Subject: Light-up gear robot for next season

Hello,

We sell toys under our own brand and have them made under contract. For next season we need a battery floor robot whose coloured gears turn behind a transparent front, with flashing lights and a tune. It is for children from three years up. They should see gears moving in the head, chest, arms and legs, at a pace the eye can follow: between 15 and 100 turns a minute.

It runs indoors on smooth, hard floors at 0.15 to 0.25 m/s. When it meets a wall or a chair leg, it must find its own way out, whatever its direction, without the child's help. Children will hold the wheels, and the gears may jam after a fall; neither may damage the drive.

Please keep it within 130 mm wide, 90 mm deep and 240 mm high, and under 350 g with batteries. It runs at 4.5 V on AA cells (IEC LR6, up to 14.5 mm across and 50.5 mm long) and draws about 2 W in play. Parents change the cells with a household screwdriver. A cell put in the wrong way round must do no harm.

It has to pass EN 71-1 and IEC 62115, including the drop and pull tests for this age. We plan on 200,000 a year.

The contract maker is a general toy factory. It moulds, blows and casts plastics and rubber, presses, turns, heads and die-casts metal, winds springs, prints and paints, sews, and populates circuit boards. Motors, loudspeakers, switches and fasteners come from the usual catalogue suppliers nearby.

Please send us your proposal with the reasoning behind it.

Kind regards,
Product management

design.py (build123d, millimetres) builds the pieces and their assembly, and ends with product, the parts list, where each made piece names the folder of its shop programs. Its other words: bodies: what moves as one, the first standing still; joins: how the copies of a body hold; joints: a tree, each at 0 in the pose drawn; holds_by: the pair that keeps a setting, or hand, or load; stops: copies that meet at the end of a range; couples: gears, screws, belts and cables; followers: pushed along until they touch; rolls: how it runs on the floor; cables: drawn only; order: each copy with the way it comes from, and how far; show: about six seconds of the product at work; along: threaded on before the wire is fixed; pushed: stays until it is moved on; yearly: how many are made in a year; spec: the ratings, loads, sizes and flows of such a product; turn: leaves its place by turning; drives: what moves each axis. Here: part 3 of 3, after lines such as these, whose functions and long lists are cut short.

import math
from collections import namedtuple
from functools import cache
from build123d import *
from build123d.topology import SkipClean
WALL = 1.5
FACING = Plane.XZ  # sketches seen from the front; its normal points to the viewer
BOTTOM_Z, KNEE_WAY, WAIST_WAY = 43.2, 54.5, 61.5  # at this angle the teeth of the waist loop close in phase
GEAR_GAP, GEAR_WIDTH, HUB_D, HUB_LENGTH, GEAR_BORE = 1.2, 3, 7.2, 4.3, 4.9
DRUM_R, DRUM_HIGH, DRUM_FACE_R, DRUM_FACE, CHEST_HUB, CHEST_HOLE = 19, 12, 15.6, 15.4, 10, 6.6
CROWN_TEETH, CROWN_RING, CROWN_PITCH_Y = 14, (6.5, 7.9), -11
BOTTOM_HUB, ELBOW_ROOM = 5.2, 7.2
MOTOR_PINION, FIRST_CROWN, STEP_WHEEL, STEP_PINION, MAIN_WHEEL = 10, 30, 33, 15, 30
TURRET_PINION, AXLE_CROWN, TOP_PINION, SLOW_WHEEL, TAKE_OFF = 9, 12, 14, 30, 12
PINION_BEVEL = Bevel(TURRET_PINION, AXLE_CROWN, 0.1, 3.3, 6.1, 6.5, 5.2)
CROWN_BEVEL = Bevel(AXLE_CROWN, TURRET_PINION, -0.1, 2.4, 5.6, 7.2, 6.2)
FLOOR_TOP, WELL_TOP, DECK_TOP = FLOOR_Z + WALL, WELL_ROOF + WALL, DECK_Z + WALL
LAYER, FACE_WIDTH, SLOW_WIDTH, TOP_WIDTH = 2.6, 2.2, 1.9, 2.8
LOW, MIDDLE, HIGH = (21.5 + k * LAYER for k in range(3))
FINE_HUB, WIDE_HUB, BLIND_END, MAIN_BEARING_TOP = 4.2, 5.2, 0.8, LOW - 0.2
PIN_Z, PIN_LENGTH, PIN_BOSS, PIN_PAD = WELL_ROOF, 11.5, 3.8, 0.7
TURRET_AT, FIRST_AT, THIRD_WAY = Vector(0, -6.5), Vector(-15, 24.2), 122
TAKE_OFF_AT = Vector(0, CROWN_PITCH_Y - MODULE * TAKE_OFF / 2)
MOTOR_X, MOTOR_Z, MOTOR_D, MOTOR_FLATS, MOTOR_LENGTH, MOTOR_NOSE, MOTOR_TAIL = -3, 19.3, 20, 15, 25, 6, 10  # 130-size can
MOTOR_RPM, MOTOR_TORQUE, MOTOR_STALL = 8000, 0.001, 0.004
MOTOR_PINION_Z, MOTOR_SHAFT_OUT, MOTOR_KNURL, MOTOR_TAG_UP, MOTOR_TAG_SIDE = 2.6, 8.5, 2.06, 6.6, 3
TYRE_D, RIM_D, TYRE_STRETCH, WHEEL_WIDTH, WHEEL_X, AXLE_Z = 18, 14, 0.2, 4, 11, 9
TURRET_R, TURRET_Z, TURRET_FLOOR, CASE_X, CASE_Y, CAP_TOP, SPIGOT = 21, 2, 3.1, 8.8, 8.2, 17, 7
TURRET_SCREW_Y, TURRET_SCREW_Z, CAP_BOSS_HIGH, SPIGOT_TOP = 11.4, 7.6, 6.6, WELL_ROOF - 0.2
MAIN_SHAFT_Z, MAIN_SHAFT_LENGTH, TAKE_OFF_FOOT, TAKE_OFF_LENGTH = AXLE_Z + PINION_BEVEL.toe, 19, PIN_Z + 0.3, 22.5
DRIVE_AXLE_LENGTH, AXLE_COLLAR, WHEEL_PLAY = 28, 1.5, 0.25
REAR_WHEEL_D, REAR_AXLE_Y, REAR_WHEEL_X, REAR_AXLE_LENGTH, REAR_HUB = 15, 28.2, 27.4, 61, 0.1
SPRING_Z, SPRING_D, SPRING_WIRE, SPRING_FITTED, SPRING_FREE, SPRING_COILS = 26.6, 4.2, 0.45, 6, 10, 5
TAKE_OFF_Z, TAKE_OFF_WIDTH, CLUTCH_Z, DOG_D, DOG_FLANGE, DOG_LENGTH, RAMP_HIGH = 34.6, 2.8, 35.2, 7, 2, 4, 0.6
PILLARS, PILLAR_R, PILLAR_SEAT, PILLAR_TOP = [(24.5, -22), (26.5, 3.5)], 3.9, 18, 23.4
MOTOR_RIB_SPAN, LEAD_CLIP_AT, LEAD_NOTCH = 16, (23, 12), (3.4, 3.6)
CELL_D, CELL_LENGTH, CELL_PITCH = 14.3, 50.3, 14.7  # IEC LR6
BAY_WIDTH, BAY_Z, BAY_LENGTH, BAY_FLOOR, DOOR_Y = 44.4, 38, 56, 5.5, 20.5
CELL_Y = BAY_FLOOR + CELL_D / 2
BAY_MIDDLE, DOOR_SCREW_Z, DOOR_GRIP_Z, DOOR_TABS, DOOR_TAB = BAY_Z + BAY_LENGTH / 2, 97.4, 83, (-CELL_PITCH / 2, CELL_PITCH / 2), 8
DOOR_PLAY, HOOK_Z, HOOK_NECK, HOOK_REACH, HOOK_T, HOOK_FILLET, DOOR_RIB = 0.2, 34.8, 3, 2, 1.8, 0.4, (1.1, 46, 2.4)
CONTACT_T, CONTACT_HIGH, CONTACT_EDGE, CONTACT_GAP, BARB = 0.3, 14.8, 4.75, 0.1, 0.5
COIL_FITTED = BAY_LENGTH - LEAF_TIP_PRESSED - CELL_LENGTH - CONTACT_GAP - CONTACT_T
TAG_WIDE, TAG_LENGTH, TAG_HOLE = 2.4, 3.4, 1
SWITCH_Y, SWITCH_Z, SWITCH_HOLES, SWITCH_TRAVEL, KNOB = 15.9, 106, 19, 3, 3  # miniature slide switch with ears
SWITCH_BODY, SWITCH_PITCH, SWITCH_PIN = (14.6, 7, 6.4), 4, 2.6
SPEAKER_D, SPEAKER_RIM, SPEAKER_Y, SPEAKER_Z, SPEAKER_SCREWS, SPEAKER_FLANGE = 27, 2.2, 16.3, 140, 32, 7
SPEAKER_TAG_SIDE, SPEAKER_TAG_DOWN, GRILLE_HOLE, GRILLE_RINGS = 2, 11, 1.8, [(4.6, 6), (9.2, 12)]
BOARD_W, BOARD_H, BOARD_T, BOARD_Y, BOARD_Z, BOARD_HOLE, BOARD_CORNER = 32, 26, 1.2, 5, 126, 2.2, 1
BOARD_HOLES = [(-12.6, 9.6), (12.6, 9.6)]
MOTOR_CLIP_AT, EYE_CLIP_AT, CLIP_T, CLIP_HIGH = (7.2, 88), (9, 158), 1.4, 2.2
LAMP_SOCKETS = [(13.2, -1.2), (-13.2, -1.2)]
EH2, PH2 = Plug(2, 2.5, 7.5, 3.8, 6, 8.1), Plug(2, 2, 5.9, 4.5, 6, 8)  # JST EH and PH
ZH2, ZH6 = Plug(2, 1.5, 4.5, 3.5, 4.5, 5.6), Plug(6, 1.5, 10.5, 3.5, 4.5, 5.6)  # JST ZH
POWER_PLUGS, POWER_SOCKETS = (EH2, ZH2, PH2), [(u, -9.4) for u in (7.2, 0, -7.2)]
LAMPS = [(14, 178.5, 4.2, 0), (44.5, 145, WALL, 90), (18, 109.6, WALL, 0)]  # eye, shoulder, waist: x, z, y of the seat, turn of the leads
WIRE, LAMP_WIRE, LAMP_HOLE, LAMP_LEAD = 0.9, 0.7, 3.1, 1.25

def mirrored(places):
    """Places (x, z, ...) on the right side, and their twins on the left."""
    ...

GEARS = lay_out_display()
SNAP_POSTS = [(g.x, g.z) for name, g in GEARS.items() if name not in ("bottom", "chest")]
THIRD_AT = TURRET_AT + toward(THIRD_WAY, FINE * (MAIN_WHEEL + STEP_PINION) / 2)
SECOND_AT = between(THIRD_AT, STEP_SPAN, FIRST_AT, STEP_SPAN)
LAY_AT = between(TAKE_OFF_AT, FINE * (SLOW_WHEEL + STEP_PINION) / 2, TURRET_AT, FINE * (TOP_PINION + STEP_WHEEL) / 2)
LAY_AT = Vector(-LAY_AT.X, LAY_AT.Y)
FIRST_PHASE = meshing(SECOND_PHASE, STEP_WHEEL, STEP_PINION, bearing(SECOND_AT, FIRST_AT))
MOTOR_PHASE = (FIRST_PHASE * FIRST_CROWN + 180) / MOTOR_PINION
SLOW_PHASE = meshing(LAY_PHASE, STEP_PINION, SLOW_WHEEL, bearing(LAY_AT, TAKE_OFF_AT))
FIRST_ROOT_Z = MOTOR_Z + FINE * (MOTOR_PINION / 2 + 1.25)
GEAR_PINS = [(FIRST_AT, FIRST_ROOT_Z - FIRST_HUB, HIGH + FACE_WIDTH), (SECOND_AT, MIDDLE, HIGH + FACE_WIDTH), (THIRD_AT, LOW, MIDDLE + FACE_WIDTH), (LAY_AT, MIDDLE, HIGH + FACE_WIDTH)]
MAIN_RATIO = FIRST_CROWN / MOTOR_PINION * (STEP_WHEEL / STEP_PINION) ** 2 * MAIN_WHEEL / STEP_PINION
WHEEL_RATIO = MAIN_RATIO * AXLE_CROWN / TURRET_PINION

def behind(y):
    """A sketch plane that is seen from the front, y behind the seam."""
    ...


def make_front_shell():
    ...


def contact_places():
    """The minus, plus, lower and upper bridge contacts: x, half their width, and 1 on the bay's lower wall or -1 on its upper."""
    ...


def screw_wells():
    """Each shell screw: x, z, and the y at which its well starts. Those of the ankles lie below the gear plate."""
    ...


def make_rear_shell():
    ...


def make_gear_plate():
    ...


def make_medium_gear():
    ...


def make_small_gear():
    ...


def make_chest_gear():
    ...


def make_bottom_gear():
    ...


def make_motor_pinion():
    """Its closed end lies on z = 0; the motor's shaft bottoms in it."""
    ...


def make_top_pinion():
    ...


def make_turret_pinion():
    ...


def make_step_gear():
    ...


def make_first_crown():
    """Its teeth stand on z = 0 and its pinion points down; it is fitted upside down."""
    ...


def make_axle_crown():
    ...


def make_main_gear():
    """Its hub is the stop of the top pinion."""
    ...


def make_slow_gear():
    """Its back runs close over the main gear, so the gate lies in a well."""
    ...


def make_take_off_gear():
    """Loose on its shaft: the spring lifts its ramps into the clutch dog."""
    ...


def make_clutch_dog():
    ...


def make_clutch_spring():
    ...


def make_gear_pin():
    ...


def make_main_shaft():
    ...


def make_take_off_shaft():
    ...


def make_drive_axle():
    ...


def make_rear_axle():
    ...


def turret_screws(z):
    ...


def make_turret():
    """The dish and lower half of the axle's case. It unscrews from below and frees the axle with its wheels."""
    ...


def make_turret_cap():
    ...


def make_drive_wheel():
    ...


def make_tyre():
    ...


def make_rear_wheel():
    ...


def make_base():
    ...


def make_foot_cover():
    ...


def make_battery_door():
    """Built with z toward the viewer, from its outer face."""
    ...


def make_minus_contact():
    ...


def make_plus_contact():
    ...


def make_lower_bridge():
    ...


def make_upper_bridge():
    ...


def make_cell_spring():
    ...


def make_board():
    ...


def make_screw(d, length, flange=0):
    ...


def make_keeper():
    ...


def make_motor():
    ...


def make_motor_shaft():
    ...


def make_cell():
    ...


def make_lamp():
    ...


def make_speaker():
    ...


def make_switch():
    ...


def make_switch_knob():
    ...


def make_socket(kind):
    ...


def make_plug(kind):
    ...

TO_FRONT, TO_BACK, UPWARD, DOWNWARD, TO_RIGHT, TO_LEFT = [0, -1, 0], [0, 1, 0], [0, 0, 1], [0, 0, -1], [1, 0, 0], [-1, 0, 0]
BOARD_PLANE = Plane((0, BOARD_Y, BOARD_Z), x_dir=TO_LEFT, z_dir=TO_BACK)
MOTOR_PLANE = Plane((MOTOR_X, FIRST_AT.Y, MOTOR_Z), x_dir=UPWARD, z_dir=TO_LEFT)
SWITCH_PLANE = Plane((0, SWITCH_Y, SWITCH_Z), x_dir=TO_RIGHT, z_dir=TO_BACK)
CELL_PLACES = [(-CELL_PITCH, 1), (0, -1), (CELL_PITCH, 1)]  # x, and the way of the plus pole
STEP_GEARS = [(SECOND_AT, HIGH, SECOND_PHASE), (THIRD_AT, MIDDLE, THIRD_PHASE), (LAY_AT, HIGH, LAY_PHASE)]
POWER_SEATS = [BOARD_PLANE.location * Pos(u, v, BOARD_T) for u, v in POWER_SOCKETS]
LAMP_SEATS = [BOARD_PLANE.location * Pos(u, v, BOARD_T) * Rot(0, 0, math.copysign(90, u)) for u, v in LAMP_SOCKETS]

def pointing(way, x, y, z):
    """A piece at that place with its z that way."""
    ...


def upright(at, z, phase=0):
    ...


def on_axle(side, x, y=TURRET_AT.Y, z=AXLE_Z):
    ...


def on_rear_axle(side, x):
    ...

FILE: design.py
def on_posts(piece):
    return [FACING.location * Pos(g.x, g.z, GEAR_GAP) * Rot(0, 0, g.phase) for g in GEARS.values() if g.piece == piece]


def in_rails(index):
    x, _, way = contact_places()[index]
    return Pos(x, BAY_FLOOR, BAY_MIDDLE - way * (BAY_LENGTH / 2 - CONTACT_GAP)) * Rot(0, 90 - 90 * way, 0)


def in_bay(rise):
    """On each cell's axis, that far from the plate at its minus end."""
    return [pointing([0, 0, way], x, CELL_Y, BAY_MIDDLE - way * (BAY_LENGTH / 2 - CONTACT_GAP - CONTACT_T - rise)) for x, way in CELL_PLACES]


if __name__ == "__main__":
    medium_gear, small_gear, step_gear = make_medium_gear(), make_small_gear(), make_step_gear()
    drive_wheel, tyre, rear_wheel, gear_pin = make_drive_wheel(), make_tyre(), make_rear_wheel(), make_gear_pin()
    cell_spring, cell, lamp = make_cell_spring(), make_cell(), make_lamp()
    long_screw, short_screw, washer_screw = make_screw(2.3, 8), make_screw(2.3, 6), make_screw(2.3, 5, 8.5)
    board_screw, switch_screw, speaker_screw = make_screw(2, 6), make_screw(2, 5), make_screw(2.3, 5, SPEAKER_FLANGE)
    lamp_socket, lamp_plug = make_socket(ZH6), make_plug(ZH6)
    assembly = Compound(children=[
        Location() * make_base(),  # Base-1
        Location() * make_foot_cover(),  # Foot cover-1
        FACING.location * make_gear_plate(),  # Gear plate-1
        Location() * make_front_shell(),  # Front shell-1
        Location() * make_rear_shell(),  # Rear shell-1
        behind(DOOR_Y + WALL).location * make_battery_door(),  # Battery door-1
        on_posts("Bottom gear")[0] * make_bottom_gear(),  # Bottom gear-1
        on_posts("Chest gear")[0] * make_chest_gear(),  # Chest gear-1
        *[place * medium_gear for place in on_posts("Pink gear")],  # Pink gear
        *[place * medium_gear for place in on_posts("Green gear")],  # Green gear
        *[place * medium_gear for place in on_posts("Yellow gear")],  # Yellow gear
        *[place * medium_gear for place in on_posts("Orange gear")],  # Orange gear
        *[place * medium_gear for place in on_posts("Teal gear")],  # Teal gear
        *[place * medium_gear for place in on_posts("Purple gear")],  # Purple gear
        *[place * small_gear for place in on_posts("Small teal gear")],  # Small teal gear
        *[place * small_gear for place in on_posts("Small pink gear")],  # Small pink gear
        *[place * small_gear for place in on_posts("Small orange gear")],  # Small orange gear
        MOTOR_PLANE.location * make_motor(),  # Motor-1
        MOTOR_PLANE.location * make_motor_shaft(),  # Motor shaft-1
        MOTOR_PLANE.location * Pos(0, 0, MOTOR_SHAFT_OUT + BLIND_END) * Rot(0, 0, MOTOR_PHASE) * Rot(180, 0, 0) * make_motor_pinion(),  # Motor pinion-1
        upright(TURRET_AT, AXLE_Z + PINION_BEVEL.back, 180 / TURRET_PINION) * Rot(180, 0, 0) * make_turret_pinion(),  # Turret pinion-1
        upright(TURRET_AT, HIGH) * make_top_pinion(),  # Top pinion-1
        upright(FIRST_AT, FIRST_ROOT_Z, FIRST_PHASE) * Rot(180, 0, 0) * make_first_crown(),  # First crown-1
        *[upright(at, z + FACE_WIDTH, phase) * Rot(180, 0, 0) * step_gear for at, z, phase in STEP_GEARS],  # Step gear
        *[upright(at, PIN_Z) * gear_pin for at, _, _ in GEAR_PINS],  # Gear pin
        upright(TURRET_AT, MAIN_SHAFT_Z) * make_main_shaft(),  # Main shaft-1
        upright(TURRET_AT, LOW) * make_main_gear(),  # Main gear-1
        upright(TAKE_OFF_AT, TAKE_OFF_FOOT) * make_take_off_shaft(),  # Take-off shaft-1
        upright(TAKE_OFF_AT, MIDDLE, SLOW_PHASE) * make_slow_gear(),  # Slow gear-1
        upright(TAKE_OFF_AT, SPRING_Z) * make_clutch_spring(),  # Clutch spring-1
        upright(TAKE_OFF_AT, TAKE_OFF_Z, 180 / TAKE_OFF) * make_take_off_gear(),  # Take-off gear-1
        upright(TAKE_OFF_AT, CLUTCH_Z, 180 / TAKE_OFF) * make_clutch_dog(),  # Clutch dog-1
        upright(TURRET_AT, 0) * make_turret(),  # Turret-1
        upright(TURRET_AT, 0) * make_turret_cap(),  # Turret cap-1
        on_axle(1, -DRIVE_AXLE_LENGTH / 2) * make_drive_axle(),  # Drive axle-1
        on_axle(-1, -CROWN_BEVEL.back) * make_axle_crown(),  # Axle crown-1
        *[on_axle(side, WHEEL_X) * drive_wheel for side in (-1, 1)],  # Drive wheel
        *[on_axle(side, WHEEL_X) * tyre for side in (-1, 1)],  # Tyre
        on_rear_axle(1, -REAR_AXLE_LENGTH / 2) * make_rear_axle(),  # Rear axle-1
        *[on_rear_axle(side, REAR_WHEEL_X) * rear_wheel for side in (-1, 1)],  # Rear wheel
        in_rails(0) * make_minus_contact(),  # Minus contact-1
        in_rails(1) * make_plus_contact(),  # Plus contact-1
        in_rails(2) * make_lower_bridge(),  # Lower bridge-1
        in_rails(3) * make_upper_bridge(),  # Upper bridge-1
        *[place * cell_spring for place in in_bay(0)],  # Cell spring
        *[place * cell for place in in_bay(COIL_FITTED)],  # Cell

        BOARD_PLANE.location * make_board(),  # Board-1
        POWER_SEATS[0] * make_socket(POWER_PLUGS[0]),  # Power socket-1
        POWER_SEATS[0] * make_plug(POWER_PLUGS[0]),  # Power plug-1
        POWER_SEATS[1] * make_socket(POWER_PLUGS[1]),  # Speaker socket-1
        POWER_SEATS[1] * make_plug(POWER_PLUGS[1]),  # Speaker plug-1
        POWER_SEATS[2] * make_socket(POWER_PLUGS[2]),  # Motor socket-1
        POWER_SEATS[2] * make_plug(POWER_PLUGS[2]),  # Motor plug-1
        *[seat * lamp_socket for seat in LAMP_SEATS],  # Lamp socket
        *[seat * lamp_plug for seat in LAMP_SEATS],  # Lamp plug
        *[pointing(TO_FRONT, x, y + 1, z) * Rot(0, 0, turn) * lamp for x, z, y, turn in mirrored(LAMPS)],  # Lamp
        Plane((0, SPEAKER_Y, SPEAKER_Z), x_dir=TO_LEFT, z_dir=TO_BACK).location * make_speaker(),  # Speaker-1
        SWITCH_PLANE.location * make_switch(),  # Switch-1
        SWITCH_PLANE.location * Pos(SWITCH_TRAVEL / 2, 0) * make_switch_knob(),  # Switch knob-1
        *[pointing(TO_BACK, x, start + WALL, z) * long_screw for x, z, start in screw_wells()],  # Shell screw
        *[pointing(DOWNWARD, x, y, PILLAR_SEAT - WALL) * long_screw for x, y in mirrored(PILLARS)],  # Base screw
        *[pointing(DOWNWARD, x, TURRET_AT.Y + y, z) * short_screw for x, y, z in turret_screws(TURRET_SCREW_Z)],  # Turret screw
        pointing(TO_BACK, 0, DOOR_Y + WALL, DOOR_SCREW_Z) * long_screw,  # Door screw-1
        pointing(TO_FRONT, 0, DOOR_Y, DOOR_SCREW_Z) * make_keeper(),  # Keeper-1
        *[BOARD_PLANE.location * Pos(u, v, BOARD_T) * board_screw for u, v in BOARD_HOLES],  # Board screw
        *[pointing(TO_FRONT, side * SWITCH_HOLES / 2, SWITCH_Y - 0.4, SWITCH_Z) * switch_screw for side in (-1, 1)],  # Switch screw
        pointing(TO_FRONT, 0, -GEAR_GAP - BOTTOM_HUB - 0.2, BOTTOM_Z) * washer_screw,  # Washer screw-1
        *[pointing(TO_FRONT, side * SPEAKER_SCREWS / 2, SPEAKER_Y, SPEAKER_Z) * speaker_screw for side in (-1, 1)],  # Speaker screw
        pointing(TO_FRONT, 0, -GEAR_GAP - CHEST_HUB - 0.2, GEARS["chest"].z) * make_screw(2.3, 5, 6),  # Chest screw-1
    ])


# ---------------------------------------------------------------- product
LILAC = "#b58ae0 plastic"
COLOURS = {"pink": "#d6287f", "green": "#5fd02a", "yellow": "#e0b010", "orange": "#ff4a10", "teal": "#1f86b0", "purple": "#7a45b8"}


def copies(piece, count):
    return [f"{piece}-{k + 1}" for k in range(count)]


def copy_of(gear):
    piece = GEARS[gear].piece
    return f"{piece}-{[name for name, g in GEARS.items() if g.piece == piece].index(gear) + 1}"


def made(material, finish, *names, **more):
    return {name: {"folder": name.lower().replace(" ", "_").replace("-", "_"), "material": material, "finish": finish, **more} for name in names}


def coloured(folder, size, *colours):
    return {f"{size}{colour} gear".capitalize(): {"folder": folder, "material": "ABS", "finish": f"{COLOURS[colour]} plastic"} for colour in colours}


def washer_head(flange):
    return {"bought": f"washer-head tapping screw 2.3 x 5, flange {flange}", "material": "steel", "finish": "nickel", "grams": 0.4,
            "threads": [{"male": True, "d": 2.3, "pitch": -1, "from": [0, 0, 0], "to": [0, 0, -5]}]}


def hinge(name, at, axis, on="frame"):
    return {"name": name, "type": "hinge", "on": on, "moves": name, "at": list(at), "axis": axis}


def couple(follows, drive, ratio, follower, driver):
    return {"follows": follows, "drive": drive, "ratio": ratio, "between": [follower, driver]}


def put(way, travel, *names):
    return {"put": list(names), "from": way, "travel": travel}


def group(name, first, *steps):
    return {"group": name, "steps": [{"put": [first]}, *steps]}


def wire(d, colour, *corners):
    """A lead from corner to corner, with bends of three diameters."""
    points = [Vector(*corner) for corner in corners]
    ways = [(b - a).normalized() for a, b in zip(points, points[1:])]
    through = [(points[0], ways[0])]
    for point, into, out in zip(points[1:], ways, ways[1:]):
        reach = max(3.1 * d * math.tan(math.radians(into.get_angle(out)) / 2), d)
        through += [(point - into * reach, into), (point + out * reach, out)]
    through.append((points[-1], ways[-1]))
    return {"d": d, "finish": f"{colour} plastic", "through": [["frame", list(point), list(way)] for point, way in through]}


def harness():
    """Every lead. They run between the gear plate and the battery bay, and past the switch into their plugs. Those of the rear shell
    are long enough for it to stand aside while they are plugged in; their slack lies in loops under the switch and behind the chest."""
    channel, pin_y = (WALL + BAY_FLOOR - WALL) / 2, SWITCH_Y - SWITCH_BODY[2] - SWITCH_PIN / 2
    battery, speaker, motor = (-u for u, _ in POWER_SOCKETS)
    battery_top, speaker_top, top = (BOARD_Y + BOARD_T + kind.mated for kind in POWER_PLUGS)
    row = BOARD_Z + POWER_SOCKETS[0][1]
    under, plus, minus = row - 5.8, battery + EH2.pitch / 2, battery - EH2.pitch / 2
    from_below = lambda x, end: [(x, channel, under - 8), (x, channel, under), (x, end + 3.4, under), (x, end + 3.4, row), (x, end, row)]
    tag_y, tail = BAY_FLOOR + 1 - TAG_LENGTH, MOTOR_X + MOTOR_LENGTH + 1.2
    wide, near, far, low, high = 12.3, 5.9, 11.6, 101, 110
    leads = [wire(WIRE, "red", (-CELL_PITCH, tag_y, BAY_Z + BAY_LENGTH - CONTACT_GAP), (-CELL_PITCH, tag_y, 97.6), (-10, pin_y, 97.6), (0, pin_y, 97.6), (0, pin_y, SWITCH_Z - 0.7)),
             wire(WIRE, "red", (-SWITCH_PITCH - 0.25, pin_y, SWITCH_Z), (-wide, near + 1, SWITCH_Z + 0.8), (-wide, near, low), (wide, near, low), (wide, near, high),
                  (wide, far, high), (wide, far, low), (-wide, far, low), (-wide, far, high), (-11, top + 5, row - 3), (plus, top + 5, row), (plus, battery_top, row)),
             wire(WIRE, "black", (CELL_PITCH, tag_y, BAY_Z + CONTACT_GAP + CONTACT_T), (CELL_PITCH, channel, 56), (-16, channel, 66), (minus, channel, 84), *from_below(minus, battery_top))]
    for side, colour in ((-1, "red"), (1, "black")):
        # From the motor down into the base's clip, out under the foot cover, and up past the ankle
        y, z, floor = LEAD_CLIP_AT[1] + side * WIRE / 2, MOTOR_Z + MOTOR_TAG_UP, FLOOR_TOP + 1
        out = [(tail, 17, z + 1.2 + 1.2 * side), (17.5 - side / 2, y, z - 2 + side), (17.5 - side / 2, y, floor), (31, y, floor), (31 - side / 2, y, 33), (27 - side * 0.7, channel, 38)]
        clipped = [(MOTOR_CLIP_AT[0] - side * WIRE / 2, channel, MOTOR_CLIP_AT[1] + up) for up in (-8 - side / 3, 6)]
        leads.append(wire(WIRE, colour, (tail, FIRST_AT.Y + side * MOTOR_TAG_SIDE - 0.8, z), *out, (19 - side * 0.7, channel, 62), *clipped, *from_below(motor - side * PH2.pitch / 2, top)))
        loop_y, loop_z, tag_z = SPEAKER_Y - 4.6, SPEAKER_Z + 16, SPEAKER_Z - SPEAKER_TAG_DOWN
        slack = [(9.6, top + 2.8, row + 5), (9.6, loop_y, tag_z - 2), (9.6, loop_y, loop_z), (1, loop_y, loop_z), (1, loop_y, SPEAKER_Z + 4), (7, loop_y, SPEAKER_Z),
                 (SPEAKER_TAG_SIDE, loop_y, tag_z), (SPEAKER_TAG_SIDE, SPEAKER_Y - 0.6, tag_z)]
        pole = speaker + side * ZH2.pitch / 2
        leads.append(wire(WIRE, "yellow", (pole, speaker_top, row), (pole, top + 4.2, row), *((side * a, b, c) for a, b, c in slack)))
    (eye_x, eye_z, eye_y, _), (arm_x, arm_z, arm_y, _), (waist_x, waist_z, waist_y, _) = LAMPS
    x, top = LAMP_SOCKETS[0][0], BOARD_Y + BOARD_T + ZH6.mated
    for side in (-1, 1):
        for k, colour in ((-1, "white"), (1, "blue")):
            clipped = [(EYE_CLIP_AT[0] + k * LAMP_WIRE / 2, channel, EYE_CLIP_AT[1] + up) for up in (-5, 8)]
            ways = [(2, 4.6 + 0.6 * k, [(x - 0.7 + 0.7 * k, 9.6 + 0.8 * k, 140), *clipped, (eye_x + LAMP_LEAD * k, eye_y + 3, eye_z - 0.25)]),
                    (0, 3.9, [(19 + k / 2, 12.4, 128.6 - k), (21, 6.5, 136 - k), (33, arm_y + 3, arm_z - LAMP_LEAD * k), (arm_x - 0.25, arm_y + 3, arm_z - LAMP_LEAD * k)]),
                    (-2, 2.4, [(17.9, top + 2.4, 123.2 - 0.5 * k), (18 - k / 4, 6, 120.4 - 0.5 * k), (waist_x - LAMP_LEAD * k, waist_y + 3, waist_z + 0.25)])]
            for pole, rise, corners in ways:
                z = BOARD_Z + LAMP_SOCKETS[0][1] + ZH6.pitch * (pole - k / 2)
                leads.append(wire(LAMP_WIRE, colour, *((side * a, b, c) for a, b, c in [(x, top, z), (x, top + rise, z), *corners])))
    return leads


PLUGGED = [(f"{kind} socket-{k}", f"{kind} plug-{k}") for kind, count in (("Power", 1), ("Speaker", 1), ("Motor", 1), ("Lamp", 2)) for k in range(1, count + 1)]
CONTACTS = ["Plus contact-1", "Lower bridge-1", "Upper bridge-1", "Minus contact-1"]
SPRUNG = list(zip(copies("Cell spring", 3), CONTACTS[1:]))
MOTOR = "DC motor, 130 size with knurled shaft, 4.5 V 0.3 A"
SWITCH = "miniature slide switch 1P2T with ears, 19 mm centres, 30 V 3 A"
WHEEL_TURN, SWIVEL_TURN = 360 * WHEEL_RATIO, 360 * MAIN_RATIO  # degrees of the motor for one turn

product = {
    "name": "Transparent gear robot",
    "yearly": 200000,
    "pieces": {
        **made("ABS", "clear", "Front shell"),
        **made("ABS", LILAC, "Rear shell", "Gear plate", "Base", "Foot cover", "Battery door", "Turret", "Drive wheel", "Rear wheel"),
        **made("ABS", f"{COLOURS['orange']} plastic", "Chest gear"),
        **made("ABS", f"{COLOURS['pink']} plastic", "Bottom gear"),
        **coloured("medium_gear", "", *COLOURS),
        **coloured("small_gear", "small ", "teal", "pink", "orange"),
        **made("acetal (POM)", "white plastic", "Motor pinion", "First crown", "Step gear", "Main gear", "Turret pinion", "Axle crown",
               "Top pinion", "Slow gear", "Take-off gear", "Clutch dog", "Turret cap"),
        **made("TPE", "black rubber", "Tyre"),
        **made("cold-heading steel C10C", "nickel", "Gear pin", "Main shaft", "Take-off shaft", "Drive axle", "Rear axle"),
        **made("spring steel", "spring steel", "Clutch spring"),
        **made("spring steel", "nickel", "Cell spring", "Minus contact"),
        **made("spring steel", "nickel", "Plus contact", "Lower bridge", "Upper bridge", flexible=True),
        **made("FR4", "green plastic", "Board"),
        "Motor": {"bought": MOTOR, "material": "steel", "finish": "zinc steel", "grams": 16},
        "Motor shaft": {"bought": MOTOR, "material": "steel", "finish": "steel", "grams": 0.9},
        "Switch": {"bought": SWITCH, "material": "steel", "finish": "nickel", "grams": 1.8},
        "Switch knob": {"bought": SWITCH, "material": "acetal (POM)", "finish": "black plastic", "grams": 0.1},
        "Speaker": {"bought": "speaker 27 mm, 8 ohm 0.5 W", "material": "steel", "finish": "zinc steel", "grams": 5},
        "Lamp": {"bought": "LED 3", "finish": "clear"},
        "Cell": {"bought": "CELL AA", "grams": 23},
        "Power socket": {"bought": "JST B2B-EH-A header, 3 A", "material": "PA6", "finish": "white plastic", "grams": 0.2},
        "Power plug": {"bought": "JST EHR-2 plug, 3 A", "material": "PA6", "finish": "white plastic", "grams": 0.1},
        "Speaker socket": {"bought": "JST B2B-ZR header, 1 A", "material": "PA6", "finish": "white plastic", "grams": 0.1},
        "Speaker plug": {"bought": "JST ZHR-2 plug, 1 A", "material": "PA6", "finish": "white plastic", "grams": 0.05},
        "Motor socket": {"bought": "JST B2B-PH-K header, 2 A", "material": "PA6", "finish": "white plastic", "grams": 0.15},
        "Motor plug": {"bought": "JST PHR-2 plug, 2 A", "material": "PA6", "finish": "white plastic", "grams": 0.1},
        "Lamp socket": {"bought": "JST B6B-ZR header, 1 A", "material": "PA6", "finish": "white plastic", "grams": 0.2},
        "Lamp plug": {"bought": "JST ZHR-6 plug, 1 A", "material": "PA6", "finish": "white plastic", "grams": 0.15},
        **{name: {"bought": "TAPPING 2.3x8"} for name in ("Shell screw", "Base screw", "Door screw")},
        "Turret screw": {"bought": "TAPPING 2.3x6"},
        "Board screw": {"bought": "TAPPING 2x6"},
        "Switch screw": {"bought": "TAPPING 2x5"},
        "Washer screw": washer_head(8.5),
        "Speaker screw": washer_head(SPEAKER_FLANGE),
        "Chest screw": washer_head(6),
        "Keeper": {"bought": "nylon retaining washer for a 2.3 screw", "material": "PA6", "finish": "white plastic"},
    },
    "bodies": {
        "frame": ["Base-1"],
        "motor": ["Motor shaft-1", "Motor pinion-1"],
        "first crown": ["First crown-1"],
        "second gear": ["Step gear-1"],
        "third gear": ["Step gear-2"],
        "main shaft": ["Main shaft-1", "Main gear-1", "Turret pinion-1", "Top pinion-1"],
        "lay gear": ["Step gear-3"],
        "take-off": ["Take-off shaft-1", "Slow gear-1", "Clutch spring-1", "Take-off gear-1", "Clutch dog-1"],
        "turret": ["Turret-1", "Turret cap-1", *copies("Turret screw", 2)],
        "drive wheels": ["Drive axle-1", "Axle crown-1", *copies("Drive wheel", 2), *copies("Tyre", 2)],
        "rear wheels": ["Rear axle-1", *copies("Rear wheel", 2)],
        "switch": ["Switch knob-1"],
        **{name: [copy_of(name)] for name in GEARS},
    },
    "joins": [
        *([a, b, "press"] for a, b in [
            ("Motor pinion-1", "Motor shaft-1"), ("Turret pinion-1", "Main shaft-1"), ("Top pinion-1", "Main shaft-1"), ("Main gear-1", "Main shaft-1"),
            ("Slow gear-1", "Take-off shaft-1"), ("Clutch dog-1", "Take-off shaft-1"), ("Axle crown-1", "Drive axle-1"),
            *((pin, "Base-1") for pin in copies("Gear pin", len(GEAR_PINS))),
            *((wheel, "Drive axle-1") for wheel in copies("Drive wheel", 2)), *zip(copies("Tyre", 2), copies("Drive wheel", 2)),
            *((wheel, "Rear axle-1") for wheel in copies("Rear wheel", 2)), *((contact, "Rear shell-1") for contact in CONTACTS), *PLUGGED]),
        *([lamp, "Gear plate-1", "glue"] for lamp in copies("Lamp", 6)),
        *([socket, "Board-1", "solder"] for socket, _ in PLUGGED),
        *([spring, plate, "solder"] for spring, plate in SPRUNG),
        *([copy_of(name), "Gear plate-1", "snap"] for name, g in GEARS.items() if (g.x, g.z) in SNAP_POSTS),
        ["Gear plate-1", "Foot cover-1", "snap"],
    ],
    "joints": [
        hinge("motor", MOTOR_PLANE.origin, TO_LEFT),
        *(hinge(name, (at.X, at.Y, MIDDLE), UPWARD) for name, at in [
            ("first crown", FIRST_AT), ("second gear", SECOND_AT), ("third gear", THIRD_AT), ("main shaft", TURRET_AT), ("lay gear", LAY_AT), ("take-off", TAKE_OFF_AT)]),
        hinge("turret", (TURRET_AT.X, TURRET_AT.Y, CAP_TOP), UPWARD),
        hinge("drive wheels", (0, TURRET_AT.Y, AXLE_Z), TO_RIGHT, on="turret"),
        hinge("rear wheels", (0, REAR_AXLE_Y, REAR_WHEEL_D / 2), TO_RIGHT),
        *(hinge(name, (g.x, -GEAR_GAP, g.z), TO_FRONT) for name, g in GEARS.items()),
        {"name": "switch", "type": "slide", "on": "frame", "moves": "switch", "at": [0, SWITCH_Y, SWITCH_Z], "axis": TO_LEFT, "range": [0, SWITCH_TRAVEL], "holds_by": ["Switch knob-1", "Switch-1"]},
    ],
    "stops": [{"joint": "switch", "at": at, "between": ["Switch knob-1", "Switch-1"]} for at in (0, SWITCH_TRAVEL)],
    "couples": [
        couple("first crown", "motor", MOTOR_PINION / FIRST_CROWN, "First crown-1", "Motor pinion-1"),
        couple("second gear", "first crown", -STEP_PINION / STEP_WHEEL, "Step gear-1", "First crown-1"),
        couple("third gear", "second gear", -STEP_PINION / STEP_WHEEL, "Step gear-2", "Step gear-1"),
        couple("main shaft", "third gear", -STEP_PINION / MAIN_WHEEL, "Main gear-1", "Step gear-2"),
        couple("lay gear", "main shaft", -TOP_PINION / STEP_WHEEL, "Step gear-3", "Top pinion-1"),
        couple("take-off", "lay gear", -STEP_PINION / SLOW_WHEEL, "Slow gear-1", "Step gear-3"),
        couple("bottom", "take-off", -TAKE_OFF / CROWN_TEETH, "Bottom gear-1", "Take-off gear-1"),
        *(couple(name, g.driver, -GEARS[g.driver].teeth / g.teeth, copy_of(name), copy_of(g.driver)) for name, g in GEARS.items() if g.driver),
    ],
    # The turret is a differential: the main shaft drives the axle, 9 to 12, and once the wheels slip it carries the turret round.
    "followers": [{"joint": "drive wheels", "between": ["Axle crown-1", "Turret pinion-1"], "pushed": True}],
    "drives": [{"joint": "motor", "by": ["Motor-1", "Motor shaft-1"], "rated": MOTOR_TORQUE, "peak": MOTOR_STALL, "speed": 6 * MOTOR_RPM}],
    "rolls": {"along": TO_FRONT, "wheels": [["drive wheels", "Tyre-1"], ["drive wheels", "Tyre-2"], ["rear wheels", "Rear wheel-1"], ["rear wheels", "Rear wheel-2"]], "driven_by": "drive wheels"},
    # Rail: 4.5 V from three AA cells in series; 0.46 A at the rated load, and 1.35 A at the most, as the motor starts during a note.
    # Plus runs from the plus contact through the slide switch (3 A), which stops everything, to plug J1 (3 A); minus from the minus
    # contact to J1. A reversed cell lands on the rails and makes no contact. Each of two branches has a resettable fuse
    # that holds 0.35 A and trips at 0.7 A.
    # Motor, behind F2 at J3 (2 A), with a diode and a capacitor across it: 0.3 A at its rated torque, 0.25 A with the wheels spinning at a wall.
    # Stalled, it takes 1.1 A at 4.5 V; through cells and fuse that is 0.88 A, or 0.76 A on cells run down to 3.9 V, so F2 trips.
    # It has no brake or encoder, and the toy no sensor.
    # Speaker, behind F1 at J2 (1 A): 8 ohm in series with 15, driven by Q1 from U1. It takes 0.2 A and 0.32 W at the most, even if Q1 stays on.
    # Logic rail, behind F1 and a diode: 4.2 V, 65 mA. U1, a tune and flasher chip that comes programmed, plays from switch-on and flashes
    # six lamps of 10 mA in pairs (eyes, shoulders, waist) through J4 on the left and J5 on the right.
    "cables": harness(),
    "order": [
        group("left wheel", "Drive wheel-1", put(TO_LEFT, 8, "Tyre-1")),
        group("right wheel", "Drive wheel-2", put(TO_RIGHT, 8, "Tyre-2")),
        group("drive axle", "Drive axle-1", put(TO_RIGHT, 15, "Axle crown-1"), put(TO_LEFT, 10, "@left wheel"), put(TO_RIGHT, 10, "@right wheel")),
        group("main shaft", "Main shaft-1", put(DOWNWARD, 6, "Turret pinion-1"), put(UPWARD, 25, "Turret cap-1")),
        group("rear axle", "Rear axle-1", put(TO_LEFT, 8, "Rear wheel-1"), put(TO_RIGHT, 8, "Rear wheel-2")),
        {"group": "motor unit", "steps": [{"put": ["Motor-1", "Motor shaft-1"]}, put(TO_LEFT, 10, "Motor pinion-1")]},
        group("take-off", "Take-off shaft-1", put(DOWNWARD, 10, "Slow gear-1")),
        group("lower bridge", "Lower bridge-1", put(UPWARD, 5, "Cell spring-1")),
        group("upper bridge", "Upper bridge-1", put(DOWNWARD, 5, "Cell spring-2")),
        group("minus contact", "Minus contact-1", put(UPWARD, 5, "Cell spring-3")),
        group("board", "Board-1", put(TO_BACK, 10, *(socket for socket, _ in PLUGGED))),
        group("display", "Gear plate-1",
              *(put(TO_FRONT, 20, copy_of(name)) for name in GEARS),
              put(TO_FRONT, 20, "Washer screw-1", "Chest screw-1"),
              put(TO_BACK, 12, *copies("Lamp", 6)),
              put(TO_BACK, 12, "@board"),
              put(TO_BACK, 12, *copies("Board screw", 2)),
              put(TO_BACK, 12, *copies("Lamp plug", 2))),
        group("back", "Rear shell-1",
              *(put(TO_BACK, 45, name) for name in ("Plus contact-1", "@lower bridge", "@upper bridge", "@minus contact")),
              put(TO_FRONT, 30, "Switch-1", "Switch knob-1"),
              put(TO_FRONT, 30, "Speaker-1"),
              put(TO_FRONT, 30, *copies("Switch screw", 2), *copies("Speaker screw", 2))),
        {"put": ["Base-1"]},
        put(UPWARD, 15, *copies("Gear pin", len(GEAR_PINS))),
        # The turret is closed last, so that an anvil can back the main shaft while its gears are pressed on
        put(DOWNWARD, 35, "@main shaft"),
        put(UPWARD, 15, "Main gear-1"),
        put(UPWARD, 30, "@rear axle"),
        put(UPWARD, 25, "@motor unit"),
        *(put(UPWARD, 25, name) for name in ("First crown-1", "Step gear-2", "Step gear-1", "@take-off", "Top pinion-1", "Step gear-3",
                                             "Clutch spring-1", "Take-off gear-1", "Clutch dog-1")),
        put(UPWARD, 40, "Foot cover-1"),
        put(DOWNWARD, 35, *copies("Base screw", 4)),
        put(DOWNWARD, 25, "@drive axle"),
        put(DOWNWARD, 25, "Turret-1"),
        put(DOWNWARD, 20, *copies("Turret screw", 2)),
        put(UPWARD, 20, "@display"),
        # From here it lies face down in the front shell. The rear shell waits at its side, clear of the sockets, until the plugs are in.
        put(TO_FRONT, 45, "Front shell-1"),
        put(TO_BACK, 12, "Power plug-1", "Speaker plug-1", "Motor plug-1"),
        {"put": ["@back"], "path": [[0, 42, 0], [-68, 0, 0]]},
        put(TO_BACK, 45, *copies("Shell screw", len(screw_wells()))),
        put(TO_BACK, 40, *copies("Cell", 3)),
        put(TO_BACK, 10, "Keeper-1"),
        {"put": ["Battery door-1"], "turn": {"at": [0, DOOR_Y + WALL, HOOK_Z], "axis": TO_LEFT, "angle": 35}, "path": [[0, 3.2, 2.2], [0, 25, 0]]},
        put(TO_BACK, 25, "Door screw-1"),
    ],
    "show": [
        {"move": {"switch": SWITCH_TRAVEL}, "seconds": 0.4},
        {"light": True, "seconds": 0.2},
        {"move": {"motor": 1.5 * WHEEL_TURN}, "seconds": 2, "steady": True},
        {"move": {"motor": 1.5 * WHEEL_TURN + SWIVEL_TURN, "turret": -360}, "seconds": 0.8, "steady": True},
        {"move": {"motor": 3.5 * WHEEL_TURN + SWIVEL_TURN}, "seconds": 2.6, "steady": True},
    ],
    # The mass is an estimate: 230 g bare, and three cells.
    "spec": {"size": [115, 80, 210], "grams": 300, "volts": 4.5, "watts": 2},
}
